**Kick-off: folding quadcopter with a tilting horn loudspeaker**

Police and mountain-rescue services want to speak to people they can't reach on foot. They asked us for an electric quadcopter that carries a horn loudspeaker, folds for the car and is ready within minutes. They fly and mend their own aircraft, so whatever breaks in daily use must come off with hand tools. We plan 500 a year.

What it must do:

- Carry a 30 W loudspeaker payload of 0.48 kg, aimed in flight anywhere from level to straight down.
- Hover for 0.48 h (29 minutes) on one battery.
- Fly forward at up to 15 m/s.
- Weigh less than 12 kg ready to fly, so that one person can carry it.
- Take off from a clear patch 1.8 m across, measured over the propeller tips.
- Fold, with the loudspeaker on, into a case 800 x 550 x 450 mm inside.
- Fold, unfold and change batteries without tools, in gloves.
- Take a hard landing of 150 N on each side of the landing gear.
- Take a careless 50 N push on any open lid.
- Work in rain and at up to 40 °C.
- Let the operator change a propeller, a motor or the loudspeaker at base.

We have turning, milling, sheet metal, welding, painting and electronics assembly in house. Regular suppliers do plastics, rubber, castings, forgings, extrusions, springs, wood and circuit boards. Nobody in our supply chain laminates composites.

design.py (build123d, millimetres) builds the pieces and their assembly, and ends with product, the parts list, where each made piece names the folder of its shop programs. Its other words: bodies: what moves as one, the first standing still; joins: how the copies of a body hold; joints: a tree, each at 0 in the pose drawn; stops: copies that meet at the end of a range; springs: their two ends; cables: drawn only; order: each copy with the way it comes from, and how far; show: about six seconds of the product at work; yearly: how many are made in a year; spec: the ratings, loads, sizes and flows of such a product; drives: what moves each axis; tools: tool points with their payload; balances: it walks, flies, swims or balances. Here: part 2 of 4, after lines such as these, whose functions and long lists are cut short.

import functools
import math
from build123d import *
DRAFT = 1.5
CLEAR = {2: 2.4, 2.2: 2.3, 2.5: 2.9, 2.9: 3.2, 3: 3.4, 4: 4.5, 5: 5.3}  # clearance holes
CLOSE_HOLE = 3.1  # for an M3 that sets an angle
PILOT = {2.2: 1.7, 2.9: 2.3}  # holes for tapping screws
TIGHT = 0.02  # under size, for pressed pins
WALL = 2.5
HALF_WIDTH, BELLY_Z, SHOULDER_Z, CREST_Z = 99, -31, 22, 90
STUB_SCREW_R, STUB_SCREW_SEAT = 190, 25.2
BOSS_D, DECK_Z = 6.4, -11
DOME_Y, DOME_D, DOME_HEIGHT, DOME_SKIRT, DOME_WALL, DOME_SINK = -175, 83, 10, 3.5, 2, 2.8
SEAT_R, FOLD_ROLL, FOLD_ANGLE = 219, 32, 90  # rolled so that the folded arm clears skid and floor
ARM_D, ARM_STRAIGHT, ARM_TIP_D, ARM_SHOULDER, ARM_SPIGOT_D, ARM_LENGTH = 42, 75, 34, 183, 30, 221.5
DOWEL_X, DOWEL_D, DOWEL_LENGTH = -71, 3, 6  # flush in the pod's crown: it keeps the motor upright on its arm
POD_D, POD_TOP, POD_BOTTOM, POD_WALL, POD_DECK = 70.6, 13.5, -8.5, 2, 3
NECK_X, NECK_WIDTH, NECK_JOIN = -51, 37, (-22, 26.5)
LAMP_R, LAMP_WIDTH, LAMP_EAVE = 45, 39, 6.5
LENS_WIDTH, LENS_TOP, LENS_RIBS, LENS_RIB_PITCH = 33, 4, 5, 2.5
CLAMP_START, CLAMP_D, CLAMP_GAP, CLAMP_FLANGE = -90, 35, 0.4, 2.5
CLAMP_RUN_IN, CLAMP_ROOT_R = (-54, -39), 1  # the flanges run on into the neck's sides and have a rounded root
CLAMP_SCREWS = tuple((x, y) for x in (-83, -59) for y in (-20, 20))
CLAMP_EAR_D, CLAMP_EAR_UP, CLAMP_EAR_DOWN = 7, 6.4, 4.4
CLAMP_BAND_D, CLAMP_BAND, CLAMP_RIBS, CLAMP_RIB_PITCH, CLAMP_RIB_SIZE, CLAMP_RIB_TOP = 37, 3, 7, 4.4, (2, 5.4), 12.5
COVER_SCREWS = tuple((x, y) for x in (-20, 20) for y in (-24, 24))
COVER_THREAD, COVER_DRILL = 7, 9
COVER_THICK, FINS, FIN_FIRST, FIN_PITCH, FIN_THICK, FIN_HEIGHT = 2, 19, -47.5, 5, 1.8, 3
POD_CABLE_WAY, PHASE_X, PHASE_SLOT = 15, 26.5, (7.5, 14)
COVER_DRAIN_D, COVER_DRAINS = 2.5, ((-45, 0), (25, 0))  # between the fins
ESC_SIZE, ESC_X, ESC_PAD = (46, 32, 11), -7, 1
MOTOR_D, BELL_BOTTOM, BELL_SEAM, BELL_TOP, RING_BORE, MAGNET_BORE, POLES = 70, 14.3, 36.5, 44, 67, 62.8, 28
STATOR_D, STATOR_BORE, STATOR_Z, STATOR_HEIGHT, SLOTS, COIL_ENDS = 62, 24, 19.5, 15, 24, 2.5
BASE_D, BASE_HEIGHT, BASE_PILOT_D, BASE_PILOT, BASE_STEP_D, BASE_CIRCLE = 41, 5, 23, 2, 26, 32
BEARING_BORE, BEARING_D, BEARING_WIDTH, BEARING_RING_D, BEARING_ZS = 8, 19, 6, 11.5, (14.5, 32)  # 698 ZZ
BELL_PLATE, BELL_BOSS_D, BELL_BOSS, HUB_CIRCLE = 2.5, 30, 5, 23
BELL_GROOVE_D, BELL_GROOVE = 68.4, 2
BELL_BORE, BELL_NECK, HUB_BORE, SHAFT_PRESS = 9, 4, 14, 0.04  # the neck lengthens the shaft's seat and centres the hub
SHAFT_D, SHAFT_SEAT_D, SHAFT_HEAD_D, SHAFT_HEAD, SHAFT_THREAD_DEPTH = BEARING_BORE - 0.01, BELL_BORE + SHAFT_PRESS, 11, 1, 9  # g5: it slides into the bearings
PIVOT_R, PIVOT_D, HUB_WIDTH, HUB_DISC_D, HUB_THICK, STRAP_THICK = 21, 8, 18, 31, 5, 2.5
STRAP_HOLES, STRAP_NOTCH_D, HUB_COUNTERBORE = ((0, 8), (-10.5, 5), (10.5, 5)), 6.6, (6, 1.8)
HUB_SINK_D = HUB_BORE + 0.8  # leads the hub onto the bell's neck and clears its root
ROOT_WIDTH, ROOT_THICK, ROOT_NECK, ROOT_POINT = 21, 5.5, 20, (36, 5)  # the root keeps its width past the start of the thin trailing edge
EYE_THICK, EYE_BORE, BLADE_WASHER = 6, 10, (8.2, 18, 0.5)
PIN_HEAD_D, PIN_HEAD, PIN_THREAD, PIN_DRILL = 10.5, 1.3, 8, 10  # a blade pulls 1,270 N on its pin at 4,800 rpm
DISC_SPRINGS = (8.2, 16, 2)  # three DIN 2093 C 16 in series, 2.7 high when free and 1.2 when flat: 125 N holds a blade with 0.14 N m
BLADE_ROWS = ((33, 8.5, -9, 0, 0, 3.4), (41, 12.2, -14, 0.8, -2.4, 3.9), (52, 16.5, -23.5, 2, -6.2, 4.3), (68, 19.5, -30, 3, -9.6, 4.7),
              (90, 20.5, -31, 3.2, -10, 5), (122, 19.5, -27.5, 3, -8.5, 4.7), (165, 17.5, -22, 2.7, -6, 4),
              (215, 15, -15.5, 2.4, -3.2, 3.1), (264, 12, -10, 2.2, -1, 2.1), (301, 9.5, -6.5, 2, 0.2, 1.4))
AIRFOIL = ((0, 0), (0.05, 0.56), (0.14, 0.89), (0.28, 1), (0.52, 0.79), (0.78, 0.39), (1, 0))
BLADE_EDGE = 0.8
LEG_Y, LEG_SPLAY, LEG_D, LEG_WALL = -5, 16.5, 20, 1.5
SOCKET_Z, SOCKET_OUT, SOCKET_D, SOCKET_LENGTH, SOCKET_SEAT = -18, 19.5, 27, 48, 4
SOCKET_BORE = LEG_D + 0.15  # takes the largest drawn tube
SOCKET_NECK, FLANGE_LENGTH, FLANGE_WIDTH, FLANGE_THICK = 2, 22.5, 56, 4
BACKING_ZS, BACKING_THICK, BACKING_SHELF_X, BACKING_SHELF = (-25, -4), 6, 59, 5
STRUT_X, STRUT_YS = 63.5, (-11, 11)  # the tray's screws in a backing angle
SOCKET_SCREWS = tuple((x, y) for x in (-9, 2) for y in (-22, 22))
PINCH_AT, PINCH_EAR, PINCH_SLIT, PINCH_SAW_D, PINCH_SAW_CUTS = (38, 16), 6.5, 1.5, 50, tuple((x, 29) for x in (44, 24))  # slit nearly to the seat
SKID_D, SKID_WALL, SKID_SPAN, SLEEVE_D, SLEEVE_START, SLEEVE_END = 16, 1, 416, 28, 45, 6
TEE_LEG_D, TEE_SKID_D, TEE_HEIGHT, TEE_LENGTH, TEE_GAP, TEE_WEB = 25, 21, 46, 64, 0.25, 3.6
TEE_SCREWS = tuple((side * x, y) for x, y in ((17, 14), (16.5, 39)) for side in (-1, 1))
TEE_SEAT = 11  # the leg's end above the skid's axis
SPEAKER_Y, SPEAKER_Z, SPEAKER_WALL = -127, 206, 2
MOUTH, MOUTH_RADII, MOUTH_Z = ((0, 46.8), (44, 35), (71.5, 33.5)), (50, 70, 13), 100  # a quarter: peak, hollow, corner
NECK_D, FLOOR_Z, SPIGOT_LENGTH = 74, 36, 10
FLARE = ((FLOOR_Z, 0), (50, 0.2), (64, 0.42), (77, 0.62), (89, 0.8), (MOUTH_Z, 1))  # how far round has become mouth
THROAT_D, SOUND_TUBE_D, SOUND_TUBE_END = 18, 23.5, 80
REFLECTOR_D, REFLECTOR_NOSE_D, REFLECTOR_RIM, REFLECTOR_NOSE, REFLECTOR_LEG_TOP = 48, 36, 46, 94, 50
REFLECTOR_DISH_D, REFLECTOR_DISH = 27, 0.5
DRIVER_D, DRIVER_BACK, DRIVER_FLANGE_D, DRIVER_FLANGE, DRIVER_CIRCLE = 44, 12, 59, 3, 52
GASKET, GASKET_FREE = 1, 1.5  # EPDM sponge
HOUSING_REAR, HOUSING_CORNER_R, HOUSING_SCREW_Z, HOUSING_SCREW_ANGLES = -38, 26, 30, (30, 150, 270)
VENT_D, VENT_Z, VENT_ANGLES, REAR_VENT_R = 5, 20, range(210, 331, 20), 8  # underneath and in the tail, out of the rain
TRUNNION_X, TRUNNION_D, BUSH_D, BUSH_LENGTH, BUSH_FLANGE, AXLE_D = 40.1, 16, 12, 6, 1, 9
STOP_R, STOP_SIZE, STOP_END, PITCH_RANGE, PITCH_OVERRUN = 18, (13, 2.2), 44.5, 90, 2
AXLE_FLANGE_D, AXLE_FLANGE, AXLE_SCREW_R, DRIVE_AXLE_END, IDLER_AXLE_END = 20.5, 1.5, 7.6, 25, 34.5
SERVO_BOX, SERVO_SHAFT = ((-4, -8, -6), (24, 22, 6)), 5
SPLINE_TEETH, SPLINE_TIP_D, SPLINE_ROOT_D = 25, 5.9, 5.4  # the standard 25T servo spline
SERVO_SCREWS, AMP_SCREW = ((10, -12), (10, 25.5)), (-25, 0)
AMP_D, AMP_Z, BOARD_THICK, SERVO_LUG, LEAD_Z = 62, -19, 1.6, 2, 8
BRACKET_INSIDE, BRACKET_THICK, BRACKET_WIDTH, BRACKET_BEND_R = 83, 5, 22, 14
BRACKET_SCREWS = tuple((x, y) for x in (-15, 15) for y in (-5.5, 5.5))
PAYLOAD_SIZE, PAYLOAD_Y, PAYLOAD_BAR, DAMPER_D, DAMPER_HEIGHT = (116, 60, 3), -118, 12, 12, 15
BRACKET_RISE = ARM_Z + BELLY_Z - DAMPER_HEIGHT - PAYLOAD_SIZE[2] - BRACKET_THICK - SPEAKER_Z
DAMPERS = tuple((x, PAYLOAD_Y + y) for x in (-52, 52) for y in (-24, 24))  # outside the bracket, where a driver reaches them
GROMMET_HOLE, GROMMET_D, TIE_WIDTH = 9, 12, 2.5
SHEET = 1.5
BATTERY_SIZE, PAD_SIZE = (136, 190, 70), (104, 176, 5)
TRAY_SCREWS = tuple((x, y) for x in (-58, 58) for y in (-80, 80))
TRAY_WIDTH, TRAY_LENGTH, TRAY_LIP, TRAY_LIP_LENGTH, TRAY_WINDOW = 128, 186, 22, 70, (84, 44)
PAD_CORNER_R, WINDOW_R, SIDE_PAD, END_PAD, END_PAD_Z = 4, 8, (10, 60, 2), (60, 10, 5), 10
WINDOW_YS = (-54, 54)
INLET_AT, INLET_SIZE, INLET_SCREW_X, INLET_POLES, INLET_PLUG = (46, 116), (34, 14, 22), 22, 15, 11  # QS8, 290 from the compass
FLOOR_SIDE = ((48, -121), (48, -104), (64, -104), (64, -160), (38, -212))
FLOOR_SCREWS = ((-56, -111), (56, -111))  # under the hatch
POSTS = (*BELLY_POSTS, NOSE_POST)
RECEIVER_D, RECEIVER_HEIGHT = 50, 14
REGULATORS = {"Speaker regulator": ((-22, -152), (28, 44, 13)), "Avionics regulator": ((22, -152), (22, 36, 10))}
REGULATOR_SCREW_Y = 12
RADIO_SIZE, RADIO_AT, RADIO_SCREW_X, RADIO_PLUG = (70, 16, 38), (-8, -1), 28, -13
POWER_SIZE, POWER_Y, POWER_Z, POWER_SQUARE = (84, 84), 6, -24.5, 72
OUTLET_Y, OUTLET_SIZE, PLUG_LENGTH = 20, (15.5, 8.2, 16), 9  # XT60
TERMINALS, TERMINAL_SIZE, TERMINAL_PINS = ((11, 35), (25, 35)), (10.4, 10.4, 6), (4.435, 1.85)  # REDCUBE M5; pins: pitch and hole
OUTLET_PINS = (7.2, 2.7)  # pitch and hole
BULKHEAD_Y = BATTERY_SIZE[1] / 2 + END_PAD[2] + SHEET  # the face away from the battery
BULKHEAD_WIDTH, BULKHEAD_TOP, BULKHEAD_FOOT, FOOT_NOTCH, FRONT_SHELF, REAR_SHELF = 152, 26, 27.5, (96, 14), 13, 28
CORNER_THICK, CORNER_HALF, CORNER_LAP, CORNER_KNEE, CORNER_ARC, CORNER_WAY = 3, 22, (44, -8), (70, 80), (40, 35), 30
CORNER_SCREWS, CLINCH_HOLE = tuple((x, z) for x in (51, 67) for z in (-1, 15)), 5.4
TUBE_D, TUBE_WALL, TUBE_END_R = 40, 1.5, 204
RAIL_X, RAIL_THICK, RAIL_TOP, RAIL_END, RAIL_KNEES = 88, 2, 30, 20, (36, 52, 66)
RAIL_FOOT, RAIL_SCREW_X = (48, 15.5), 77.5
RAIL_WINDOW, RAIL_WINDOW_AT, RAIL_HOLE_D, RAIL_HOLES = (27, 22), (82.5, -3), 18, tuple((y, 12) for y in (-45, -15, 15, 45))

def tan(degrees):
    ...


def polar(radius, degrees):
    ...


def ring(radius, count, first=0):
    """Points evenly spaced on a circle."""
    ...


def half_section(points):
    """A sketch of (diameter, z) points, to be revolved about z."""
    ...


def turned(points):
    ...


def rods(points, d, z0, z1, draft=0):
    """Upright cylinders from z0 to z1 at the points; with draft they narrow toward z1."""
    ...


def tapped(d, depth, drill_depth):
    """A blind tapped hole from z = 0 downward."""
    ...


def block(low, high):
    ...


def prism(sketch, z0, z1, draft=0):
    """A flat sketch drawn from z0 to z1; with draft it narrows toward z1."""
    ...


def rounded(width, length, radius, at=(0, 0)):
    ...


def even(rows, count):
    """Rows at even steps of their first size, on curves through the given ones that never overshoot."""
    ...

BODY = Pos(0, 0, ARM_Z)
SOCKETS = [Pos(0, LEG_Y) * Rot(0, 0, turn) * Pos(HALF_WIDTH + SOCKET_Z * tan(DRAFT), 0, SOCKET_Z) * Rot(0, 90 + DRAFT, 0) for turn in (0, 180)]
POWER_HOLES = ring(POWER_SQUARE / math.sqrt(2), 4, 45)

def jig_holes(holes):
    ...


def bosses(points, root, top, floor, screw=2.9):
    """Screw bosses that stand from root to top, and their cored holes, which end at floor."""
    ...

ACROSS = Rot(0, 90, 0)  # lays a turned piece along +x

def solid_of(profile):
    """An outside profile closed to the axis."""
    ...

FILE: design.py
# ---------------------------------------------------------------- Pod

def pod_outline(inset=0):
    """Motor cup, neck and lamp block from above, at the cover."""
    with BuildSketch() as sketch:
        Circle(LAMP_R)
        Rectangle(LAMP_R, LAMP_WIDTH, align=(Align.MIN, Align.CENTER), mode=Mode.INTERSECT)
        Circle(POD_D / 2)
        x, y = NECK_JOIN
        Polygon((NECK_X, -NECK_WIDTH / 2), (x, -y), (x, y), (NECK_X, NECK_WIDTH / 2), align=None)
        fillet(sketch.vertices().filter_by(lambda v: abs(v.Y) > 1), 3.5)
        if inset:
            offset(amount=-inset)
    return sketch.sketch


def pod_body(inset=0):
    top = POD_TOP - POD_DECK * inset / POD_WALL
    eave = LAMP_EAVE - 1.3 * inset
    slope = (POD_TOP - LAMP_EAVE) / (LAMP_R - POD_D / 2)
    with BuildPart() as part:
        add(prism(pod_outline(inset - bool(inset) * tan(2)), POD_BOTTOM - bool(inset), top, 2 if inset else DRAFT))
        hood = turned([(2 * LAMP_R + 10, eave - 5 * slope), (2 * LAMP_R + 10, eave + 14 * slope), (2 * LAMP_R - 28, eave + 14 * slope)])
        add(hood & block((0, -50, -20), (60, 50, 30)), mode=Mode.SUBTRACT)
    return part.part


def clamp_half(side, end, ear):
    """Half of the tube clamp with its flanges and ears, above (1) or below (-1) the arm's axis."""
    middle, length = (CLAMP_START + end) / 2, end - CLAMP_START
    with BuildPart() as part:
        add(ACROSS * rods([(0, 0)], CLAMP_D, CLAMP_START, end)[0])
        band = prism(rounded(CLAMP_BAND + 2, 60, 1, (CLAMP_START + CLAMP_BAND / 2 - 1, 0)), 0, side * 20, DRAFT)
        add(ACROSS * rods([(0, 0)], CLAMP_BAND_D, CLAMP_START, end)[0] & band)
        add(prism(rounded(length + 2, 60, 1, (middle, 0)), side * CLAMP_GAP, side * 20, 0), mode=Mode.INTERSECT)
        add(prism(rounded(length, 2 * CLAMP_SCREWS[1][1] + 2, 1, (middle, 0)), side * CLAMP_GAP, side * (CLAMP_GAP + CLAMP_FLANGE), 2))
        add([prism(rounded(length - 4, 2.6, 1, (middle, y)), side * 8, side * 14, 3) for y in (-13, 13)])
        add(prism(rounded(length, 60, 1, (middle, 0)), 0, side * 20, DRAFT), mode=Mode.INTERSECT)
        add(rods(CLAMP_SCREWS, CLAMP_EAR_D, side * CLAMP_GAP, side * ear, 2))
    return part.part


def lens_notch(gap=0):
    return prism(rounded(20, LENS_WIDTH + 2 * gap, 1, (LAMP_R, 0)), POD_BOTTOM - 1, LENS_TOP + gap, 1)


def before_neck():
    """What lies inboard of the neck's end wall, which leans away from the die that forms the tube's seat."""
    return prism(rounded(160, 140, 1, (NECK_X - 79.3, 0)), POD_BOTTOM - 1, 20, DRAFT)


def up_to_neck(room):
    """A room that ends at the neck's end wall, where it leaves the clamp a rounded root."""
    with BuildPart() as part:
        add(room)
        split(bisect_by=Plane(before_neck().faces().sort_by(Axis.X)[-1]), keep=Keep.BOTTOM)
        fillet(part.faces().sort_by(Axis.X)[-1].edges(), CLAMP_ROOT_R)
    return part.part


def under_clamp():
    return up_to_neck(block((-200, -60, -20), (0, 60, CLAMP_GAP)))


def make_pod(as_cast=False):
    """Clamps a 30 mm arm tube; four M4 on a 32 mm circle take the motor."""
    with BuildPart() as part:
        add(pod_body())
        add(clamp_half(1, NECK_X + 0.4, CLAMP_EAR_UP))
        for rib in GridLocations(CLAMP_RIB_PITCH, CLAMP_D - CLAMP_RIB_SIZE[1] - 1, CLAMP_RIBS, 2).local_locations:
            add(prism(rounded(*CLAMP_RIB_SIZE, 0.7, (DOWEL_X + rib.position.X, rib.position.Y)), CLAMP_GAP + 1, CLAMP_RIB_TOP, DRAFT))
        (start, end), width = CLAMP_RUN_IN, 2 * (CLAMP_SCREWS[1][1] + 1 + (CLAMP_GAP - POD_BOTTOM) * tan(2))
        add(prism(rounded(end - start, width, 1, ((start + end) / 2, 0)), POD_BOTTOM, CLAMP_GAP + CLAMP_FLANGE, 2))
        add(ACROSS * rods([(0, 0)], CLAMP_D, NECK_X - 1, NECK_X + 2)[0] & block((-60, -20, CLAMP_GAP), (0, 20, 20)))
        ramp = ACROSS * turned([(0, NECK_X + 2), (CLAMP_D, NECK_X + 2), (2 * POD_TOP - 1, -POD_D / 2 - 1), (0, -POD_D / 2 - 1)])
        add(ramp & block((-60, -20, 8), (0, 20, 20)))
        add(pod_body(POD_WALL), mode=Mode.SUBTRACT)
        add([up_to_neck(ACROSS * rods([(0, 0)], ARM_SPIGOT_D, CLAMP_START - 1, 0)[0]), under_clamp()], mode=Mode.SUBTRACT)
        add(prism(rounded(12, POD_CABLE_WAY, 1, (NECK_X + 2, 0)), POD_BOTTOM - 1, 6, 2), mode=Mode.SUBTRACT)
        add(lens_notch(0.1), mode=Mode.SUBTRACT)
        add(rods(COVER_SCREWS, 6.8, POD_TOP - 1, POD_BOTTOM, 2))
        add(prism(rounded(*PHASE_SLOT, 2.5, (PHASE_X, 0)), POD_TOP - POD_DECK - 1, POD_TOP + 1, 3), mode=Mode.SUBTRACT)
        if as_cast:
            add(rods([(0, 0)], BASE_PILOT_D - 1, POD_TOP - POD_DECK - 1, POD_TOP + 1, 3), mode=Mode.SUBTRACT)
        else:
            add(rods([(0, 0)], BASE_PILOT_D + 0.1, 0, POD_TOP), mode=Mode.SUBTRACT)
            add(rods(ring(BASE_CIRCLE / 2, 4, 45), CLEAR[4], 0, POD_TOP), mode=Mode.SUBTRACT)
            add(rods(CLAMP_SCREWS, 3, 0, CLAMP_EAR_UP), mode=Mode.SUBTRACT)  # M3
            add(rods([(DOWEL_X, 0)], DOWEL_D - TIGHT, 0, CLAMP_D), mode=Mode.SUBTRACT)
            add([Pos(x, y, POD_BOTTOM) * Rot(180, 0, 0) * tapped(3, COVER_THREAD, COVER_DRILL) for x, y in COVER_SCREWS], mode=Mode.SUBTRACT)
    return part.part


def make_clamp_cap():
    with BuildPart() as part:
        add(clamp_half(-1, NECK_X - 1, CLAMP_EAR_DOWN))
        add(ACROSS * rods([(0, 0)], ARM_SPIGOT_D, CLAMP_START - 1, NECK_X)[0], mode=Mode.SUBTRACT)
        add(rods(CLAMP_SCREWS, CLEAR[3] + 0.3, 0, -CLAMP_EAR_DOWN - 0.1, 2), mode=Mode.SUBTRACT)
    return part.part


def make_pod_cover():
    """The speed controller's heat sink."""
    under = POD_BOTTOM - COVER_THICK
    with BuildPart() as part:
        add(prism(pod_outline(), POD_BOTTOM, under, 2))
        field = pod_outline(1)
        for x in (FIN_FIRST + k * FIN_PITCH for k in range(FINS)):
            reach = min(abs(v.Y) for v in (field & rounded(FIN_THICK, 2 * POD_D, 0.5, (x, 0))).vertices())
            if any(abs(x - screw_x) < FIN_PITCH for screw_x, _ in COVER_SCREWS):
                reach = COVER_SCREWS[-1][1] - 4
            add(prism(rounded(FIN_THICK, 2 * reach, 0.7, (x, 0)), under + 0.2, under - FIN_HEIGHT, 3))
        add([prism(rounded(24, 1.6, 0.6, (ESC_X, side * (ESC_SIZE[1] / 2 + 1.1))), POD_BOTTOM - 0.2, POD_BOTTOM + 2, 3) for side in (-1, 1)])
        add(rods(COVER_SCREWS, CLEAR[3] + 0.3, POD_BOTTOM + 0.1, under - 0.1, 3), mode=Mode.SUBTRACT)
        add(rods(COVER_DRAINS, COVER_DRAIN_D, POD_BOTTOM + 0.1, under - 0.1, 3), mode=Mode.SUBTRACT)
    return part.part


def make_lamp_lens():
    """A ribbed window with a flange that is bonded inside the lamp block."""
    lean = lambda d, draft, z: (d - 2 * (z - POD_BOTTOM) * tan(draft), z)
    face, back = 2 * LAMP_R - 1, 2 * (LAMP_R - POD_WALL)
    ribs = [point for k in range(LENS_RIBS) for z in [POD_BOTTOM + 2 + k * LENS_RIB_PITCH]
            for point in (lean(face, DRAFT, z - 0.9), lean(face + 1, DRAFT, z - 0.3), lean(face + 1, DRAFT, z + 0.3), lean(face, DRAFT, z + 0.9))]
    with BuildPart() as part:
        revolve(half_section([lean(back - 1, 2, POD_BOTTOM), (face, POD_BOTTOM), *ribs, lean(face, DRAFT, LENS_TOP), lean(back - 1, 2, LENS_TOP)]), Axis.Z)
        add(lens_notch(), mode=Mode.INTERSECT)
        flange = turned([lean(d, 2, z) for d, z in ((back - 2.4, POD_BOTTOM), (back, POD_BOTTOM), (back, LENS_TOP + 1), (back - 2.4, LENS_TOP + 1))])
        add(flange & block((0, -LENS_WIDTH / 2 + 0.6, POD_BOTTOM), (60, LENS_WIDTH / 2 - 0.6, 20)))
    return part.part


# ---------------------------------------------------------------- Motor

BASE_BOTTOM, BASE_TOP = POD_TOP - BASE_PILOT, BEARING_ZS[1] + BEARING_WIDTH
BASE_OUTSIDE = [(BASE_PILOT_D - 0.8, BASE_BOTTOM), (BASE_PILOT_D, BASE_BOTTOM + 0.4), (BASE_PILOT_D, POD_TOP), (BASE_D, POD_TOP), (BASE_D, POD_TOP + BASE_HEIGHT),
                (BASE_STEP_D, POD_TOP + BASE_HEIGHT), (BASE_STEP_D, STATOR_Z), (STATOR_BORE - 0.05, STATOR_Z), (STATOR_BORE - 0.05, BASE_TOP - 0.5), (STATOR_BORE - 1, BASE_TOP)]
BASE_SEAT = BEARING_D - TIGHT / 2
BASE_INSIDE = [(BASE_SEAT + 0.8, BASE_BOTTOM), (BASE_SEAT, BASE_BOTTOM + 0.4), (BASE_SEAT, BEARING_ZS[0] + BEARING_WIDTH), (BEARING_D - 2, BEARING_ZS[0] + BEARING_WIDTH),
               (BEARING_D - 2, BEARING_ZS[1]), (BASE_SEAT, BEARING_ZS[1]), (BASE_SEAT, BASE_TOP - 0.3), (BASE_SEAT + 0.6, BASE_TOP)]
BELL_SPIGOT, BELL_UNDER = STATOR_Z + STATOR_HEIGHT + 0.2, BELL_TOP - BELL_BOSS
BELL_NECK_D, BELL_NECK_TOP = HUB_BORE - 0.05, BELL_TOP + BELL_NECK
BELL_OUTSIDE = [(RING_BORE - 0.65, BELL_SPIGOT), (RING_BORE - 0.05, BELL_SPIGOT + 0.3), (RING_BORE - 0.05, BELL_SEAM), (BELL_GROOVE_D, BELL_SEAM),
                (BELL_GROOVE_D, BELL_SEAM + BELL_GROOVE), (MOTOR_D, BELL_SEAM + BELL_GROOVE + 1), (MOTOR_D, BELL_TOP - 2.5), (MOTOR_D - 6, BELL_TOP),
                (BELL_NECK_D, BELL_TOP), (BELL_NECK_D, BELL_NECK_TOP - 0.5), (BELL_NECK_D - 1, BELL_NECK_TOP)]
BELL_INSIDE = [(RING_BORE - 3, BELL_SPIGOT), (RING_BORE - 3, BELL_TOP - BELL_PLATE), (BELL_BOSS_D, BELL_TOP - BELL_PLATE),
               (BELL_BOSS_D, BELL_UNDER), (BELL_BORE, BELL_UNDER), (BELL_BORE, BELL_NECK_TOP - 0.3), (BELL_BORE + 0.6, BELL_NECK_TOP)]
SHAFT_PROFILE = [(SHAFT_D - 0.8, BEARING_ZS[0]), (SHAFT_D, BEARING_ZS[0] + 0.4), (SHAFT_D, BELL_UNDER), (SHAFT_SEAT_D, BELL_UNDER + 1),
                 (SHAFT_SEAT_D, BELL_NECK_TOP), (SHAFT_HEAD_D, BELL_NECK_TOP), (SHAFT_HEAD_D, BELL_NECK_TOP + SHAFT_HEAD - 0.3),
                 (SHAFT_HEAD_D - 0.6, BELL_NECK_TOP + SHAFT_HEAD)]


def make_motor_base():
    with BuildPart() as part:
        revolve(half_section(BASE_OUTSIDE + BASE_INSIDE[::-1]), Axis.Z)
        with Locations((0, 0, POD_TOP + BASE_HEIGHT)), PolarLocations(BASE_CIRCLE / 2, 4, 45):
            Hole(4 / 2, BASE_HEIGHT)  # M4
    return part.part


def make_bell_cap():
    with BuildPart() as part:
        revolve(half_section(BELL_OUTSIDE + BELL_INSIDE[::-1]), Axis.Z)
        with Locations((0, 0, BELL_TOP)), PolarLocations(HUB_CIRCLE / 2, 4, 45):
            Hole(3 / 2, BELL_BOSS)  # M3
    return part.part


def make_motor_shaft():
    """Only its thicker seat is pressed, into the bell, and bears the propeller's tilting moment. Its head takes the thrust; the torque passes from the bell to the hub's four screws."""
    with BuildPart() as part:
        revolve(half_section(solid_of(SHAFT_PROFILE)), Axis.Z)
        add(Pos(0, 0, BEARING_ZS[0]) * Rot(180, 0, 0) * tapped(4, SHAFT_THREAD_DEPTH, SHAFT_THREAD_DEPTH + 2.5), mode=Mode.SUBTRACT)
    return part.part


def make_stator():
    """Laminated core with its wound teeth."""
    with BuildPart() as part:
        with BuildSketch(Plane.XY.offset(STATOR_Z)):
            Circle(STATOR_D / 2)
            Circle(STATOR_D / 2 - 1.2, mode=Mode.SUBTRACT)
            with PolarLocations(STATOR_D / 2, SLOTS, 180 / SLOTS):
                Rectangle(4, 1.8, mode=Mode.SUBTRACT)
            Circle(BASE_D / 2 + 2)
            Circle(STATOR_BORE / 2, mode=Mode.SUBTRACT)
            with PolarLocations(BASE_CIRCLE / 2 + 1, 6):
                Circle(3, mode=Mode.SUBTRACT)
        extrude(amount=STATOR_HEIGHT)
        with Locations((0, 0, STATOR_Z + STATOR_HEIGHT / 2)), PolarLocations(STATOR_D / 2 - 4.9, SLOTS):
            Box(8.2, 5.2, STATOR_HEIGHT + 2 * COIL_ENDS)
    return part.part


def make_magnet_ring():
    with BuildPart() as part:
        add(Pos(0, 0, BELL_BOTTOM) * make_ring(RING_BORE, MOTOR_D, BELL_SEAM - BELL_BOTTOM))
        with Locations((0, 0, STATOR_Z + STATOR_HEIGHT / 2)), PolarLocations(MAGNET_BORE / 2, POLES):
            Box((RING_BORE - MAGNET_BORE) / 2 + 0.2, 5.8, STATOR_HEIGHT, align=(Align.MIN, Align.CENTER, Align.CENTER))
    return part.part


# ---------------------------------------------------------------- Propeller

ROOT_Z = BELL_TOP + HUB_THICK + BLADE_WASHER[2] + EYE_THICK / 2
STRAP_Z = ROOT_Z + EYE_THICK / 2 + BLADE_WASHER[2]
PIVOTS, HUB_SCREWS = [(PIVOT_R, 0), (-PIVOT_R, 0)], ring(HUB_CIRCLE / 2, 4, 45)
PIN_TOP = STRAP_Z + STRAP_THICK + DISC_SPRINGS[2] - BELL_TOP
PIN_PROFILE = [(PIN_HEAD_D, 0.1), (PIN_HEAD_D, PIN_HEAD), (PIVOT_D + TIGHT, PIN_HEAD), (PIVOT_D + TIGHT, HUB_THICK - 0.3), (PIVOT_D - 0.04, HUB_THICK),
               (PIVOT_D - 0.04, PIN_TOP - 0.3), (PIVOT_D - 0.64, PIN_TOP)]


def hub_outline(disc=True):
    with BuildSketch() as sketch:
        SlotCenterToCenter(2 * PIVOT_R, HUB_WIDTH)
        if disc:
            Circle(HUB_DISC_D / 2)
            fillet(sketch.vertices().filter_by(lambda v: 1 < abs(v.X) < PIVOT_R - 1 and abs(v.Y) > 1), 4)
    return sketch.sketch


def make_hub():
    with BuildPart() as part:
        extrude(hub_outline(), amount=HUB_THICK)
        with Locations(Rot(180, 0, 0)):
            CounterSinkHole(HUB_BORE / 2, HUB_SINK_D / 2, counter_sink_angle=90)
        with Locations((0, 0, HUB_THICK)), Locations(HUB_SCREWS):
            CounterBoreHole(CLEAR[3] / 2, HUB_COUNTERBORE[0] / 2, HUB_COUNTERBORE[1])
        with Locations(PIVOTS), Locations(Rot(180, 0, 0)):
            CounterBoreHole(PIVOT_D / 2, PIN_HEAD_D / 2 + 0.1, PIN_HEAD)
    return part.part


def make_blade_pin():
    """Pressed into the hub from below. Hub and strap both bear on its plain shank; the screw in its top only holds the springs."""
    with BuildPart() as part:
        revolve(half_section(solid_of(PIN_PROFILE)), Axis.Z)
        add(Pos(0, 0, PIN_TOP) * tapped(4, PIN_THREAD, PIN_DRILL), mode=Mode.SUBTRACT)
    return part.part

def strap_outline():
    with BuildSketch() as sketch:
        add(hub_outline(False))
        for x, d in STRAP_HOLES:
            with Locations((x, 0)):
                Circle(d / 2, mode=Mode.SUBTRACT)
        with Locations(HUB_SCREWS):  # the way for the hub's screws, so that a balanced propeller comes off whole
            Circle(STRAP_NOTCH_D / 2, mode=Mode.SUBTRACT)
    return sketch.sketch


def make_hub_strap():
    with BuildPart() as part:
        extrude(strap_outline(), amount=STRAP_THICK)
        with Locations(PIVOTS):
            Hole(PIVOT_D / 2)
    return part.part


def blade_stations(hand):
    """Leading edge, trailing edge and thickness along a blade, from its pivot."""
    return [(Vector(r - PIVOT_R, hand * lead, lead_z), Vector(r - PIVOT_R, hand * trail, trail_z), thick)
            for r, lead, trail, lead_z, trail_z, thick in even(BLADE_ROWS, 28)]


def make_blade(hand, bore=EYE_BORE):
    sections = []
    for lead, trail, thick in blade_stations(hand):
        skins = [[lead + (trail - lead) * along + Vector(0, 0, side * (BLADE_EDGE / 2 + share * full * (thick - BLADE_EDGE))) for along, full in AIRFOIL]
                 for side, share in ((1, 0.7), (-1, 0.3))]
        steps = [math.sqrt(along + 0.02) for along, _ in AIRFOIL]
        back, face = (Edge.make_spline(skin, parameters=steps) for skin in skins)
        sections.append(Wire([back, Edge.make_line(skins[0][-1], skins[1][-1]), face, Edge.make_line(skins[1][0], skins[0][0])]))
    with BuildPart() as part:
        add(Solid.make_loft(sections))
        with BuildSketch() as root:
            half = ROOT_WIDTH / 2
            with BuildLine():
                CenterArc((0, 0), half, 90, 180)
                Polyline((0, -hand * half), (ROOT_NECK, -hand * half), (ROOT_POINT[0], hand * (ROOT_POINT[1] + 1)),
                         (ROOT_POINT[0], hand * (ROOT_POINT[1] + 4)), (0, hand * half))
            make_face()
        extrude(root.sketch, amount=ROOT_THICK / 2, both=True)
        Cylinder(ROOT_WIDTH / 2 - 0.5, EYE_THICK)
        Cylinder(bore / 2, EYE_THICK, mode=Mode.SUBTRACT)
    return part.part


def make_blade_ccw():
    return make_blade(1)


def make_blade_cw():
    return make_blade(-1)


# ---------------------------------------------------------------- Landing gear

# The leg's frame in the socket's: z down the leg from the centre of the socket's round top
IN_SOCKET = Pos(0, 0, SOCKET_OUT) * Rot(0, 90 - LEG_SPLAY - DRAFT, 0)
LEGS = [BODY * socket * IN_SOCKET for socket in SOCKETS]
LEG_REACH = round((LEGS[0].position.Z - SLEEVE_D / 2) / math.cos(math.radians(LEG_SPLAY)), 1)
LEG_LENGTH = LEG_REACH - TEE_SEAT - SOCKET_SEAT
SOCKET_PLACES = [leg * Rot(0, -90, 0) for leg in LEGS]
MOUNT = (IN_SOCKET * Rot(0, -90, 0)).inverse()  # the body's side as the socket sees it
PINCH = Pos(*PINCH_AT)


def socket_cup():
    r = SOCKET_D / 2
    with BuildPart() as part:
        with BuildSketch(Plane.XZ):
            with BuildLine():
                CenterArc((0, 0), r, 90, 90)
                Polyline((0, r), (SOCKET_LENGTH, r), (SOCKET_LENGTH, 0), (-r, 0))
            make_face()
        revolve(axis=Axis.X)
    return part.part


def socket_core():
    """The cast room for the leg, which is then bored to size."""
    return ACROSS * turned([(0, -9), (9, -8), (16, -3), (LEG_D - 2.4, SOCKET_SEAT), (LEG_D - 0.8, SOCKET_LENGTH - 1), (LEG_D + 3.2, SOCKET_LENGTH + 1), (0, SOCKET_LENGTH + 1)])


def socket_pocket():
    return (prism(rounded(11, SOCKET_D - 4, 3, (-6.2, 0)), -24, -8, 2) & rods([(0, 0)], SOCKET_D - 3, -25, -7, 2)[0]) - socket_cup()


def under_socket():
    """The room between the socket's tube and the body, below the neck."""
    return prism(rounded(100, 140, 1, (SOCKET_NECK + 49, 0)), -60, 0, 2)


def make_leg_socket(as_cast=False):
    """x runs down the leg and z away from the body."""
    with BuildPart() as part:
        with BuildSketch() as neck:
            Circle(SOCKET_D / 2 + 1.4)
            Rectangle(SOCKET_NECK + 2, SOCKET_D + 2.8, align=(Align.MIN, Align.CENTER))
        add(prism(rounded(FLANGE_LENGTH + 6, FLANGE_WIDTH, 3, (SOCKET_NECK + 3 - FLANGE_LENGTH / 2, 0)), -22, -6, 1))
        add(MOUNT * block((-60, -60, 0), (60, 60, FLANGE_THICK)), mode=Mode.INTERSECT)
        add(prism(neck.sketch, -22, 0, 2) & MOUNT * block((-60, -60, 1), (60, 60, 60)))
        add(under_socket(), mode=Mode.SUBTRACT)
        add(socket_cup())
        add(PINCH * turned([(0, -PINCH_EAR), (9, -PINCH_EAR), (14.5, 0), (9, PINCH_EAR), (0, PINCH_EAR)]))
        add([socket_pocket(), socket_core(), *rods([PINCH_AT], 3.1, 7, 0, 2), *rods([PINCH_AT], 3.1, -7, 0, 2)], mode=Mode.SUBTRACT)
        if not as_cast:
            add(ACROSS * rods([(0, 0)], SOCKET_BORE, SOCKET_SEAT, SOCKET_LENGTH + 1)[0], mode=Mode.SUBTRACT)
            add([MOUNT * rod for rod in rods(SOCKET_SCREWS, CLEAR[4], -1, FLANGE_THICK + 1)], mode=Mode.SUBTRACT)
            add(rods([PINCH_AT], CLEAR[4], 0, 8) + rods([PINCH_AT], 4, -8, 0), mode=Mode.SUBTRACT)  # M4
            add(rods(PINCH_SAW_CUTS, PINCH_SAW_D, -PINCH_SLIT / 2, PINCH_SLIT / 2), mode=Mode.SUBTRACT)
    return part.part


BACKING_WALL = Rot(0, 0, 90) * Pos(HALF_WIDTH + SOCKET_Z * tan(DRAFT), 0, SOCKET_Z) * Rot(0, 90 + DRAFT, 0) * Pos(0, 0, -WALL)
BACKING_SCREWS = [(x, y) for x in STRUT_YS for y in (STRUT_X, RAIL_SCREW_X)]


def backing_profile():
    """An upright that lies on the body's side and a shelf under the battery tray: x outward, y up."""
    outside = [(HALF_WIDTH - WALL + z * tan(DRAFT), z) for z in BACKING_ZS]
    with BuildSketch() as sketch:
        Polygon(*outside, *[(x - BACKING_THICK, z) for x, z in outside[::-1]], align=None)
        with Locations((BACKING_SHELF_X, DECK_Z)):
            Rectangle(HALF_WIDTH - BACKING_THICK - BACKING_SHELF_X, BACKING_SHELF, align=(Align.MIN, Align.MAX))
        fillet(sketch.vertices().sort_by_distance((outside[0][0] - BACKING_THICK, DECK_Z - BACKING_SHELF, 0))[0], 1.5)
    return sketch.sketch


def make_backing_angle():
    """Takes a leg's load from the thin side wall into the tray and the side rail: y outward."""
    with BuildPart() as part:
        extrude(Plane.YZ * backing_profile(), amount=FLANGE_WIDTH / 2, both=True)
        add([BACKING_WALL * rod for rod in rods(SOCKET_SCREWS, 4, 1, -BACKING_THICK - 0.1)], mode=Mode.SUBTRACT)  # M4
        add(rods(BACKING_SCREWS, 4, DECK_Z, DECK_Z - BACKING_SHELF), mode=Mode.SUBTRACT)  # M4
    return part.part


def make_leg():
    return make_ring(LEG_D - 2 * LEG_WALL, LEG_D, LEG_LENGTH)


def make_skid():
    return make_ring(SKID_D - 2 * SKID_WALL, SKID_D, SKID_SPAN - 2 * SLEEVE_END)


def make_skid_sleeve():
    length = SKID_SPAN / 2 - SLEEVE_START
    with BuildPart() as part:
        Cylinder(SLEEVE_D / 2, length, align=(Align.CENTER, Align.CENTER, Align.MIN))
        fillet(part.edges().filter_by(GeomType.CIRCLE), 1.5)
        Cylinder(SKID_D / 2, length - SLEEVE_END, align=(Align.CENTER, Align.CENTER, Align.MIN), mode=Mode.SUBTRACT)
    return part.part


def make_tee_half():
    """One of two like halves that clamp the leg and are bonded round the skid: x along the skid, y up the leg."""
    up = Rot(-90, 0, 0)
    with BuildPart() as part:
        add(ACROSS * rods([(0, 0)], TEE_SKID_D, -TEE_LENGTH / 2, TEE_LENGTH / 2)[0])
        add(up * rods([(0, 0)], TEE_LEG_D, 0, TEE_HEIGHT)[0] - ACROSS * rods([(0, 0)], TEE_SKID_D - 2, -20, 20)[0] - block((-20, -1, -20), (20, 2, 20)))
        with BuildSketch() as web:
            Polygon((-TEE_LENGTH / 2 + 4, 8.5), (TEE_LENGTH / 2 - 4, 8.5), (20, TEE_HEIGHT - 2), (-20, TEE_HEIGHT - 2), align=None)
            fillet(web.vertices().group_by(Axis.Y)[-1], 4)
        add(prism(web.sketch, 0, TEE_WEB, 2))
        add(prism(rounded(TEE_LENGTH, 2 * TEE_HEIGHT, 1), TEE_GAP, 20, 1), mode=Mode.INTERSECT)
        add(prism(rounded(TEE_LEG_D + 6, 6, 0.5, (0, -1)), 20, TEE_SKID_D / 2 + 0.3, 5), mode=Mode.SUBTRACT)
        add(ACROSS * rods([(0, 0)], SKID_D + 0.1, -TEE_LENGTH, TEE_LENGTH)[0], mode=Mode.SUBTRACT)
        add(up * rods([(0, 0)], LEG_D, 0, TEE_HEIGHT + 1)[0] & prism(rounded(40, 60, 1, (0, TEE_SEAT + 29.8)), 0, 15, 1), mode=Mode.SUBTRACT)
        add(up * rods([(0, 0)], LEG_D - 2.4, 2.5, TEE_SEAT + 1)[0], mode=Mode.SUBTRACT)
        add(rods(TEE_SCREWS, CLEAR[3] + 0.1, 0, TEE_WEB + 0.1, 0.6), mode=Mode.SUBTRACT)
    return part.part


# ---------------------------------------------------------------- Loudspeaker

SPEAKER = Pos(0, SPEAKER_Y, SPEAKER_Z) * Rot(90, 0, 0)
DRIVER_SCREWS = ring(DRIVER_CIRCLE / 2, 3, 90)
HOUSING_RIM = FLOOR_Z - GASKET
SPIGOT_D = NECK_D - 2 * SPEAKER_WALL - 0.6
HOUSING_SCREWS = [Rot(0, 0, a) * Pos(NECK_D / 2 - 0.08, 0, HOUSING_SCREW_Z) * ACROSS for a in HOUSING_SCREW_ANGLES]
LEAD_HOLE = Pos(0, -NECK_D / 2 + (HOUSING_RIM - LEAD_Z) * tan(1), LEAD_Z) * Rot(90, 0, 0)
HORN_HOLES = [(place * Pos(0, 0, -SPEAKER_WALL), PILOT[2.2], 6) for place in HOUSING_SCREWS]
VENTS = [Rot(0, 0, a) * Pos(NECK_D / 2, 0, VENT_Z) * ACROSS for a in VENT_ANGLES]
VENTS += [Pos(x, y, HOUSING_REAR) * Rot(180, 0, 0) for x, y in [(0, 0), *ring(REAR_VENT_R, 6)]]
HOUSING_HOLES = [(place, CLEAR[2.2], 3) for place in HOUSING_SCREWS] + [(LEAD_HOLE, GROMMET_HOLE, 3)] + [(place, VENT_D, 3.5) for place in VENTS]


@functools.cache
def flare(inset=0):
    """The horn, round at its floor and six-cornered at its mouth; with inset, the room in it."""
    with BuildSketch() as mouth:
        top = [*MOUTH[::-1], *[(-x, y) for x, y in MOUTH[1:]]]
        Polygon(*top, *[(-x, -y) for x, y in top], align=None)
        for corner, radius in zip(MOUTH, MOUTH_RADII):
            fillet([v for v in mouth.vertices() if math.dist((abs(v.X), abs(v.Y)), corner) < 0.01], radius)
    wire, count = mouth.sketch.wire(), 72
    start = wire.param_at_point(wire.edges().sort_by(Axis.Y)[0] @ 0.5)
    rim = [wire @ ((start + k / count) % 1) for k in range(count)]
    rows = even(FLARE, 9)
    sections = []
    for k, (z, share) in enumerate(rows):
        before, after = rows[max(k - 1, 0)], rows[min(k + 1, len(rows) - 1)]
        rate = (after[1] - before[1]) / (after[0] - before[0])
        spread = [p - p.normalized() * NECK_D / 2 for p in rim]
        points = [p - s * (1 - share) for p, s in zip(rim, spread)]
        for i, (p, s) in enumerate(zip(list(points), spread)):
            out = (rim[(i + 1) % count] - rim[i - 1]).normalized().cross(Vector(0, 0, 1)) * share + p.normalized() * (1 - share) * math.copysign(1, rim[0].cross(rim[1]).Z)
            out = out.normalized() * math.copysign(1, out.dot(p))
            points[i] = p - out * inset * math.hypot(1, s.dot(out) * rate)
        if inset:  # a room starts on the floor and runs out of the mouth
            z += inset * (1 - k / (len(rows) - 1)) + 0.2 * (k == len(rows) - 1)
        sections.append(Wire([Edge.make_spline([p + Vector(0, 0, z) for p in points], periodic=True, parameters=list(range(count + 1)))]))
    return Solid.make_loft(sections)


def make_horn(as_moulded=False):
    inside = SPIGOT_D - 2 * SPEAKER_WALL
    with BuildPart() as part:
        add(flare())
        add(flare(SPEAKER_WALL), mode=Mode.SUBTRACT)
        end = FLOOR_Z - SPIGOT_LENGTH
        revolve(half_section([(inside, FLOOR_Z + 0.5), (SPIGOT_D, FLOOR_Z + 0.5), (SPIGOT_D - 0.4, end), (inside + 0.4, end)]), Axis.Z)
        add([Rot(0, 0, a) * prism(rounded(3.4, 4.4, 1, (inside / 2 - 0.6, 0)), FLOOR_Z + 0.5, end, 1) for a in HOUSING_SCREW_ANGLES])
        add(rods([(0, 0)], SOUND_TUBE_D, FLOOR_Z + 1, SOUND_TUBE_END, 0.7))
        add(rods([(0, 0)], THROAT_D, FLOOR_Z - 1, SOUND_TUBE_END + 1, -0.7), mode=Mode.SUBTRACT)
        add(rods(DRIVER_SCREWS, CLEAR[2.9], FLOOR_Z - 1, FLOOR_Z + 3), mode=Mode.SUBTRACT)
        if not as_moulded:
            add(jig_holes(HORN_HOLES), mode=Mode.SUBTRACT)
    return part.part


def reflector_body(inset=0):
    with BuildPart() as part:
        below = bool(inset)
        revolve(half_section([(0, REFLECTOR_RIM - below), (REFLECTOR_D - 2 * inset + below / 4, REFLECTOR_RIM - below),
                              (REFLECTOR_NOSE_D - 2 * inset, REFLECTOR_NOSE - inset), (0, REFLECTOR_NOSE - inset)]), Axis.Z)
        fillet(part.faces().sort_by(Axis.Z)[-1].edges(), 3.5 - inset)
    return part.part


def make_reflector():
    """Turns the sound back from the inner tube into the flare."""
    floor = FLOOR_Z + SPEAKER_WALL
    with BuildPart() as part:
        add(reflector_body())
        add(rods(DRIVER_SCREWS, BOSS_D, REFLECTOR_RIM, floor, 1) + rods(DRIVER_SCREWS, BOSS_D, REFLECTOR_RIM, REFLECTOR_LEG_TOP, 1))
        add(reflector_body(SPEAKER_WALL), mode=Mode.SUBTRACT)
        add(rods([(0, 0)], REFLECTOR_DISH_D, REFLECTOR_NOSE, REFLECTOR_NOSE - REFLECTOR_DISH, 60), mode=Mode.SUBTRACT)
        add(rods(DRIVER_SCREWS, PILOT[2.9] + 0.05, floor - 1, REFLECTOR_LEG_TOP - 1.6, 0.5), mode=Mode.SUBTRACT)
    return part.part


def housing_body(inset=0):
    top = HOUSING_RIM + bool(inset)
    with BuildPart() as part:
        add(rods([(0, 0)], NECK_D - 2 * inset + 2 * tan(1) * bool(inset), top, HOUSING_REAR + inset, 1))
        fillet(part.faces().sort_by(Axis.Z)[0].edges(), HOUSING_CORNER_R - inset)
    return part.part


TRUNNION_CORE = BUSH_D - 0.5
# Two blades on the left side, which the bracket's edges meet end on just beyond the pitch range
STOPS = [Rot(turn, 0, 0) * Pos(0, STOP_R, side * (BRACKET_WIDTH + STOP_SIZE[0]) / 2) * Rot(0, -90, 0)
         for side, turn in ((1, PITCH_OVERRUN), (-1, -PITCH_RANGE - PITCH_OVERRUN))]


def make_rear_housing(as_moulded=False):
    with BuildPart() as part:
        add(housing_body())
        for turn in (90, -90):
            add(Rot(0, turn, 0) * rods([(0, 0)], TRUNNION_D + 0.6, NECK_D / 2 - 4, TRUNNION_X, 2)[0])
        add([stop * prism(rounded(*STOP_SIZE, 0.8), STOP_END, 22, -0.55) for stop in STOPS])
        add(housing_body(SPEAKER_WALL), mode=Mode.SUBTRACT)
        for x, y in (*SERVO_SCREWS, AMP_SCREW):
            reach = math.hypot(x, y) - NECK_D / 2 + HOUSING_CORNER_R + 0.9
            wall = HOUSING_REAR + HOUSING_CORNER_R - math.sqrt((HOUSING_CORNER_R - SPEAKER_WALL) ** 2 - reach ** 2)
            studs, holes = bosses([(x, y)], HOUSING_REAR, AMP_Z, wall + 0.3)
            add(studs[0] & housing_body(SPEAKER_WALL / 2))
            add(holes, mode=Mode.SUBTRACT)
        add([Rot(0, turn, 0) * rods([(0, 0)], TRUNNION_CORE if as_moulded else BUSH_D, NECK_D / 2 - 4, 50)[0] for turn in (90, -90)], mode=Mode.SUBTRACT)
        if not as_moulded:
            add(jig_holes(HOUSING_HOLES), mode=Mode.SUBTRACT)
    return part.part


def make_housing_gasket(thick=GASKET_FREE):
    return make_ring(SPIGOT_D + 0.1, NECK_D, thick)


def make_driver_gasket(thick=GASKET_FREE):
    with BuildPart() as part:
        add(make_ring(THROAT_D, DRIVER_FLANGE_D, thick))
        with Locations(DRIVER_SCREWS):
            Hole(CLEAR[2.9] / 2)
    return part.part


BUSH_PROFILE = [(BUSH_D - 0.6, -BUSH_LENGTH), (BUSH_D + 0.08, -BUSH_LENGTH + 0.6), (BUSH_D + 0.08, 0), (TRUNNION_D, 0), (TRUNNION_D, BUSH_FLANGE)]
BRACKET_OUTSIDE = BRACKET_INSIDE / 2 + BRACKET_THICK
AXLE_SCREWS = [(0, -AXLE_SCREW_R), (0, AXLE_SCREW_R)]


def make_pivot_bush():
    """Pressed into a reamed trunnion; the bracket shuts its flange in."""
    with BuildPart() as part:
        revolve(half_section(solid_of(BUSH_PROFILE)), Axis.Z)
        Hole((AXLE_D + 0.1) / 2)
    return part.part


def axle_profile(end):
    face = BRACKET_OUTSIDE + AXLE_FLANGE
    return [(AXLE_D - 1.05, end), (AXLE_D - 0.05, end + 0.5), (AXLE_D - 0.05, BRACKET_OUTSIDE), (AXLE_FLANGE_D, BRACKET_OUTSIDE), (AXLE_FLANGE_D, face - 0.4), (AXLE_FLANGE_D - 0.8, face)]


def make_idler_axle(end=IDLER_AXLE_END):
    with BuildPart() as part:
        revolve(half_section(solid_of(axle_profile(end))), Axis.Z)
        with Locations([(x, y, BRACKET_OUTSIDE + AXLE_FLANGE) for x, y in AXLE_SCREWS]):
            Hole(CLEAR[2.5] / 2, AXLE_FLANGE)
    return part.part


AXLE_SOCKET_END = SERVO_BOX[1][0] + SERVO_SHAFT + 1


def spline_points(play=0):
    """The servo's toothed output, larger by play."""
    return [polar(((SPLINE_TIP_D, SPLINE_ROOT_D)[k % 2] + play) / 2, 180 * k / SPLINE_TEETH) for k in range(2 * SPLINE_TEETH)]


def make_drive_axle():
    """Its spline holds the servo's output still, so that the servo turns the horn."""
    with BuildPart() as part:
        add(make_idler_axle(DRIVE_AXLE_END))
        with BuildSketch(Plane.XY.offset(DRIVE_AXLE_END)):
            Polygon(*spline_points(0.06), align=None)
        extrude(amount=AXLE_SOCKET_END - DRIVE_AXLE_END, mode=Mode.SUBTRACT)
        add(rods([(0, 0)], SPLINE_TIP_D + 0.3, AXLE_SOCKET_END, 60), mode=Mode.SUBTRACT)
    return part.part


def make_bracket():
    """A U round the speaker: x along the pitch axis, z up."""
    half, top = BRACKET_INSIDE / 2, BRACKET_RISE + BRACKET_THICK
    with BuildPart() as part:
        with BuildSketch(Plane.XZ):
            with Locations((0, top)):
                RectangleRounded(2 * BRACKET_OUTSIDE, 2 * top, BRACKET_BEND_R + BRACKET_THICK, align=(Align.CENTER, Align.MAX))
            with Locations((0, BRACKET_RISE)):
                RectangleRounded(BRACKET_INSIDE, 3 * top, BRACKET_BEND_R, align=(Align.CENTER, Align.MAX), mode=Mode.SUBTRACT)
        extrude(amount=BRACKET_WIDTH / 2, both=True)
        with BuildSketch(Plane.YZ):
            Circle(BRACKET_WIDTH / 2)
            Rectangle(BRACKET_WIDTH, top, align=(Align.CENTER, Align.MIN))
            Circle(AXLE_D / 2, mode=Mode.SUBTRACT)
            with Locations(AXLE_SCREWS):
                Circle(2.5 / 2, mode=Mode.SUBTRACT)  # M2.5
        extrude(amount=2 * half, both=True, mode=Mode.INTERSECT)
        add(rods(BRACKET_SCREWS, 3, BRACKET_RISE, top), mode=Mode.SUBTRACT)  # M3
    return part.part


def payload_outline():
    width, length, _ = PAYLOAD_SIZE
    with BuildSketch() as sketch:
        add([rounded(PAYLOAD_BAR, length, PAYLOAD_BAR / 2 - 1, (side * (width - PAYLOAD_BAR) / 2, PAYLOAD_Y)) for side in (-1, 1)])
        with Locations((0, SPEAKER_Y)):
            Rectangle(width - PAYLOAD_BAR, BRACKET_WIDTH)
        fillet(sketch.vertices().filter_by(lambda v: abs(v.X) < width / 2 - 1 and abs(v.Y - SPEAKER_Y) < BRACKET_WIDTH / 2 + 1), 4)
        with Locations(*DAMPERS, *[(x, SPEAKER_Y + y) for x, y in BRACKET_SCREWS]):
            Circle(CLEAR[3] / 2, mode=Mode.SUBTRACT)
    return sketch.sketch


def make_payload_plate():
    with BuildPart() as part:
        extrude(payload_outline(), amount=PAYLOAD_SIZE[2])
    return part.part


def make_speaker_board():
    with BuildPart() as part:
        Cylinder(AMP_D / 2, BOARD_THICK, align=(Align.CENTER, Align.CENTER, Align.MIN))
        with Locations(*SERVO_SCREWS, AMP_SCREW):
            Hole(CLEAR[2.9] / 2)
    return part.part



def holes_in(sketch, points, d):
    with BuildSketch() as holed:
        add(sketch)
        with Locations(points):
            Circle(d / 2, mode=Mode.SUBTRACT)
    return holed.sketch


def flange(length, reach, thick=SHEET):
    """A 90 degree bend up from z = 0 that starts at x = 0, with an inside radius of one thickness."""
    with BuildPart() as part:
        with BuildSketch(Plane.XZ):
            with Locations((0, 2 * thick)):
                Circle(2 * thick)
                Circle(thick, mode=Mode.SUBTRACT)
                Rectangle(2 * thick, 2 * thick, align=(Align.MIN, Align.MAX), mode=Mode.INTERSECT)
            with Locations((thick, 2 * thick)):
                Rectangle(thick, reach - 2 * thick, align=Align.MIN)
        extrude(amount=length / 2, both=True)
    return part.part


STRUT_SCREWS = [(x, LEG_Y + y) for x in (-STRUT_X, STRUT_X) for y in STRUT_YS]
TRAY_BEND_X = BATTERY_SIZE[0] / 2 + SIDE_PAD[2] - SHEET


def tray_outline(lips=TRAY_BEND_X):
    with BuildSketch() as sketch:
        add(rounded(TRAY_WIDTH, TRAY_LENGTH, 3))
        Rectangle(2 * lips, TRAY_LIP_LENGTH)
        add([rounded(*TRAY_WINDOW, WINDOW_R, (0, y)) for y in WINDOW_YS], mode=Mode.SUBTRACT)
    return holes_in(holes_in(sketch.sketch, TRAY_SCREWS, CLEAR[3]), STRUT_SCREWS, CLEAR[4] + 0.5)


def make_battery_tray():
    """Its middle is the strut between the legs; the belly is their tie."""
    with BuildPart() as part:
        extrude(tray_outline(), amount=SHEET)
        add([Rot(0, 0, turn) * Pos(TRAY_BEND_X, 0) * flange(TRAY_LIP_LENGTH, TRAY_LIP) for turn in (0, 180)])
    return part.part


def make_battery_pad():
    with BuildPart() as part:
        with BuildSketch():
            add(rounded(*PAD_SIZE[:2], PAD_CORNER_R))
            add([rounded(*TRAY_WINDOW, WINDOW_R, (0, y)) for y in WINDOW_YS], mode=Mode.SUBTRACT)
        extrude(amount=PAD_SIZE[2])
    return part.part


FOOT_BEND_Y, SHELF_BEND_Y = DECK_Z + SHEET, BULKHEAD_TOP - 2 * SHEET
FOOT_SCREW_REACH = BULKHEAD_Y - TRAY_SCREWS[-1][1]  # from the face away from the battery
INLET_REACH = INLET_AT[1] - BULKHEAD_Y + SHEET  # from the face toward it
RADIO_SCREWS = [(RADIO_AT[0] + x, RADIO_AT[1]) for x in (-RADIO_SCREW_X, RADIO_SCREW_X)]


def bulkhead_outline(bottom=FOOT_BEND_Y, top=SHELF_BEND_Y):
    """Seen from the battery, with y up."""
    with BuildSketch() as sketch:
        with Locations((0, bottom)):
            Rectangle(BULKHEAD_WIDTH, top - bottom, align=(Align.CENTER, Align.MIN))
    return holes_in(sketch.sketch, [(side * x, z) for side in (-1, 1) for x, z in CORNER_SCREWS], CLEAR[4])


def foot_cutouts():
    """The tray's two screws, and the notch between them; y is the reach from the bulkhead."""
    with BuildSketch() as sketch:
        add(rounded(FOOT_NOTCH[0], 2 * FOOT_NOTCH[1], 5, (0, BULKHEAD_FOOT)))
        with Locations([(x, FOOT_SCREW_REACH) for x, _ in TRAY_SCREWS[::2]]):
            Circle(CLEAR[3] / 2)
    return sketch.sketch


def inlet_cutout():
    with BuildSketch() as sketch:
        RectangleRounded(INLET_SIZE[0] + 0.4, INLET_SIZE[1] + 0.4, 0.5)
        with GridLocations(2 * INLET_SCREW_X, 0, 2, 1):
            Circle(CLEAR[3] / 2)
    return sketch.sketch


def make_front_bulkhead(shelf=FRONT_SHELF):
    """A Z-section spar between two corner plates. Its foot is bent toward +z and lies under the tray; its top is bent away."""
    with BuildPart() as part:
        extrude(bulkhead_outline(), amount=SHEET)
        add(Pos(0, FOOT_BEND_Y) * Rot(0, 0, -90) * flange(BULKHEAD_WIDTH, BULKHEAD_FOOT))
        add(Pos(0, SHELF_BEND_Y, SHEET) * Rot(0, 180, 0) * Rot(0, 0, 90) * flange(BULKHEAD_WIDTH, shelf))
        extrude(Pos(0, DECK_Z) * Rot(90, 0, 0) * foot_cutouts(), amount=2 * SHEET, both=True, mode=Mode.SUBTRACT)
    return part.part


def make_rear_bulkhead():
    """It also carries the radio, and the battery socket in its wider top."""
    with BuildPart() as part:
        add(make_front_bulkhead(REAR_SHELF))
        add(rods(RADIO_SCREWS, CLEAR[3], 0, SHEET), mode=Mode.SUBTRACT)
        extrude(Pos(INLET_AT[0], BULKHEAD_TOP, SHEET - INLET_REACH) * Rot(90, 0, 0) * inlet_cutout(), amount=SHEET, both=True, mode=Mode.SUBTRACT)
    return part.part


MITRE_AT = BULKHEAD_Y + CORNER_THICK  # x and y where an arm's axis meets its corner plate
MITRE_R = MITRE_AT * math.sqrt(2)
TUBE_HOLES = [(Rot(0, 0, side * (90 - FOLD_ROLL)) * Pos(TUBE_D / 2, 0, STUB_SCREW_R - MITRE_R) * ACROSS, CLOSE_HOLE, 4) for side in (-1, 1)]  # one for each hand


def corner_outline():
    """Seen from the nose, with y up: a lap for the bulkhead, and a round end that lies inside the stub."""
    (lap_x, lap_y), (radius, angle) = CORNER_LAP, CORNER_ARC
    with BuildSketch() as sketch:
        with BuildLine():
            upper, lower = (JernArc((BULKHEAD_Y, side * CORNER_HALF), (1, 0), radius, -side * angle) for side in (1, -1))
            TangentArc(upper @ 1, lower @ 1, tangent=upper % 1)
            Polyline(upper @ 0, (lap_x, CORNER_HALF), CORNER_LAP, (CORNER_KNEE[0], lap_y), (CORNER_KNEE[1], -CORNER_HALF), lower @ 0)
        make_face()
        fillet(sketch.vertices().filter_by_position(Axis.X, lap_x, CORNER_KNEE[1]), 4)
    return holes_in(sketch.sketch, [(MITRE_AT - CORNER_THICK / 2, 0)], CORNER_WAY)


def make_corner_plate():
    with BuildPart() as part:
        extrude(corner_outline(), amount=CORNER_THICK, dir=(0, 0, 1))
        with Locations(CORNER_SCREWS):
            Hole(CLINCH_HOLE / 2)
    return part.part


def make_root_tube():
    """Mitred onto its corner plate; z runs out along the arm. The stub screw passes through it and sets the fold's roll."""
    with BuildPart() as part:
        add(Pos(0, 0, -TUBE_D) * make_ring(TUBE_D - 2 * TUBE_WALL, TUBE_D, TUBE_D + TUBE_END_R - MITRE_R))
        split(bisect_by=Plane((0, 0, 0), z_dir=(1, 0, 1)))
        add(jig_holes(TUBE_HOLES), mode=Mode.SUBTRACT)
    return part.part


RAIL_BEND_Y = DECK_Z + 2 * RAIL_THICK
RAIL_FOOT_HOLES = [(side * LEG_Y + y, RAIL_X - RAIL_SCREW_X) for side in (-1, 1) for y in STRUT_YS]  # two for each side of the body


def rail_outline():
    """Seen from the battery, with y up."""
    foot, low, high = RAIL_KNEES
    half = [(foot, RAIL_BEND_Y), (low, -RAIL_END), (BULKHEAD_Y, -RAIL_END), (BULKHEAD_Y, RAIL_END), (high, RAIL_TOP)]
    with BuildSketch() as sketch:
        Polygon(*half, *[(-x, y) for x, y in half[::-1]], align=None)
        fillet(sketch.vertices().filter_by(lambda v: abs(v.X) < BULKHEAD_Y - 1), 8)
        add([rounded(*RAIL_WINDOW, 8, (side * RAIL_WINDOW_AT[0], RAIL_WINDOW_AT[1])) for side in (-1, 1)], mode=Mode.SUBTRACT)
    return holes_in(sketch.sketch, RAIL_HOLES, RAIL_HOLE_D)


def make_side_rail():
    """Welded between two corner plates; its foot is bent toward +z and screwed to a leg's backing angle."""
    with BuildPart() as part:
        extrude(rail_outline(), amount=RAIL_THICK, dir=(0, 0, 1))
        add(Pos(0, RAIL_BEND_Y) * Rot(0, 0, -90) * flange(*RAIL_FOOT, RAIL_THICK))
        add([Rot(90, 0, 0) * rod for rod in rods(RAIL_FOOT_HOLES, CLEAR[4], -DECK_Z - RAIL_THICK, -DECK_Z)], mode=Mode.SUBTRACT)
    return part.part


REGULATOR_SCREWS = [(x, y + side * REGULATOR_SCREW_Y) for (x, y), _ in REGULATORS.values() for side in (-1, 1)]


def floor_outline():
    with BuildSketch() as sketch:
        Polygon(*FLOOR_SIDE[::-1], *[(-x, y) for x, y in FLOOR_SIDE], align=None)
        fillet(sketch.vertices(), 5)
        add(rounded(34, 18, 5, (0, -186)), mode=Mode.SUBTRACT)
    return holes_in(sketch.sketch, [*FLOOR_SCREWS, *POSTS, *REGULATOR_SCREWS], CLEAR[3])


def make_nose_floor():
    """With tray and front bulkhead out, it slides back with all that it carries and leaves by the hatch."""
    with BuildPart() as part:
        extrude(floor_outline(), amount=SHEET, dir=(0, 0, 1))
    return part.part


def shelf_outline():
    with BuildSketch() as sketch:
        with Locations((0, DOME_Y)):
            Circle(RECEIVER_D / 2 + 3)
        with Locations(POSTS):
            Circle(6)
    return holes_in(sketch.sketch, POSTS, CLEAR[3])


def make_receiver_shelf():
    with BuildPart() as part:
        extrude(shelf_outline(), amount=SHEET)
    return part.part

OUTLET_PINS_AT = (POWER_SIZE[0] / 2 - OUTLET_SIZE[2], OUTLET_Y)


def make_power_board():
    with BuildPart() as part:
        extrude(holes_in(rounded(*POWER_SIZE, 3), POWER_HOLES, CLEAR[2.9]), amount=BOARD_THICK)
        with Locations(TERMINALS), GridLocations(TERMINAL_PINS[0], TERMINAL_PINS[0], 3, 3):
            Hole(TERMINAL_PINS[1] / 2)
        with GridLocations(2 * OUTLET_PINS_AT[0], 2 * OUTLET_PINS_AT[1], 2, 2), GridLocations(0, OUTLET_PINS[0], 1, 2):
            Hole(OUTLET_PINS[1] / 2)
    return part.part


# ---------------------------------------------------------------- Bought parts

HEADS = {"ISO7380": {2.5: (4.7, 1.4, 1.5), 3: (5.7, 1.65, 2), 4: (7.6, 2.2, 2.5), 5: (9.5, 2.75, 3)},  # diameter, height, key
         "ISO4762": {2: (3.8, 2, 1.5), 3: (5.5, 3, 2.5), 4: (7, 4, 3)},
         "TAPPING": {2.2: (4.2, 1.8, 1.5), 2.9: (5.5, 2.4, 2)}}
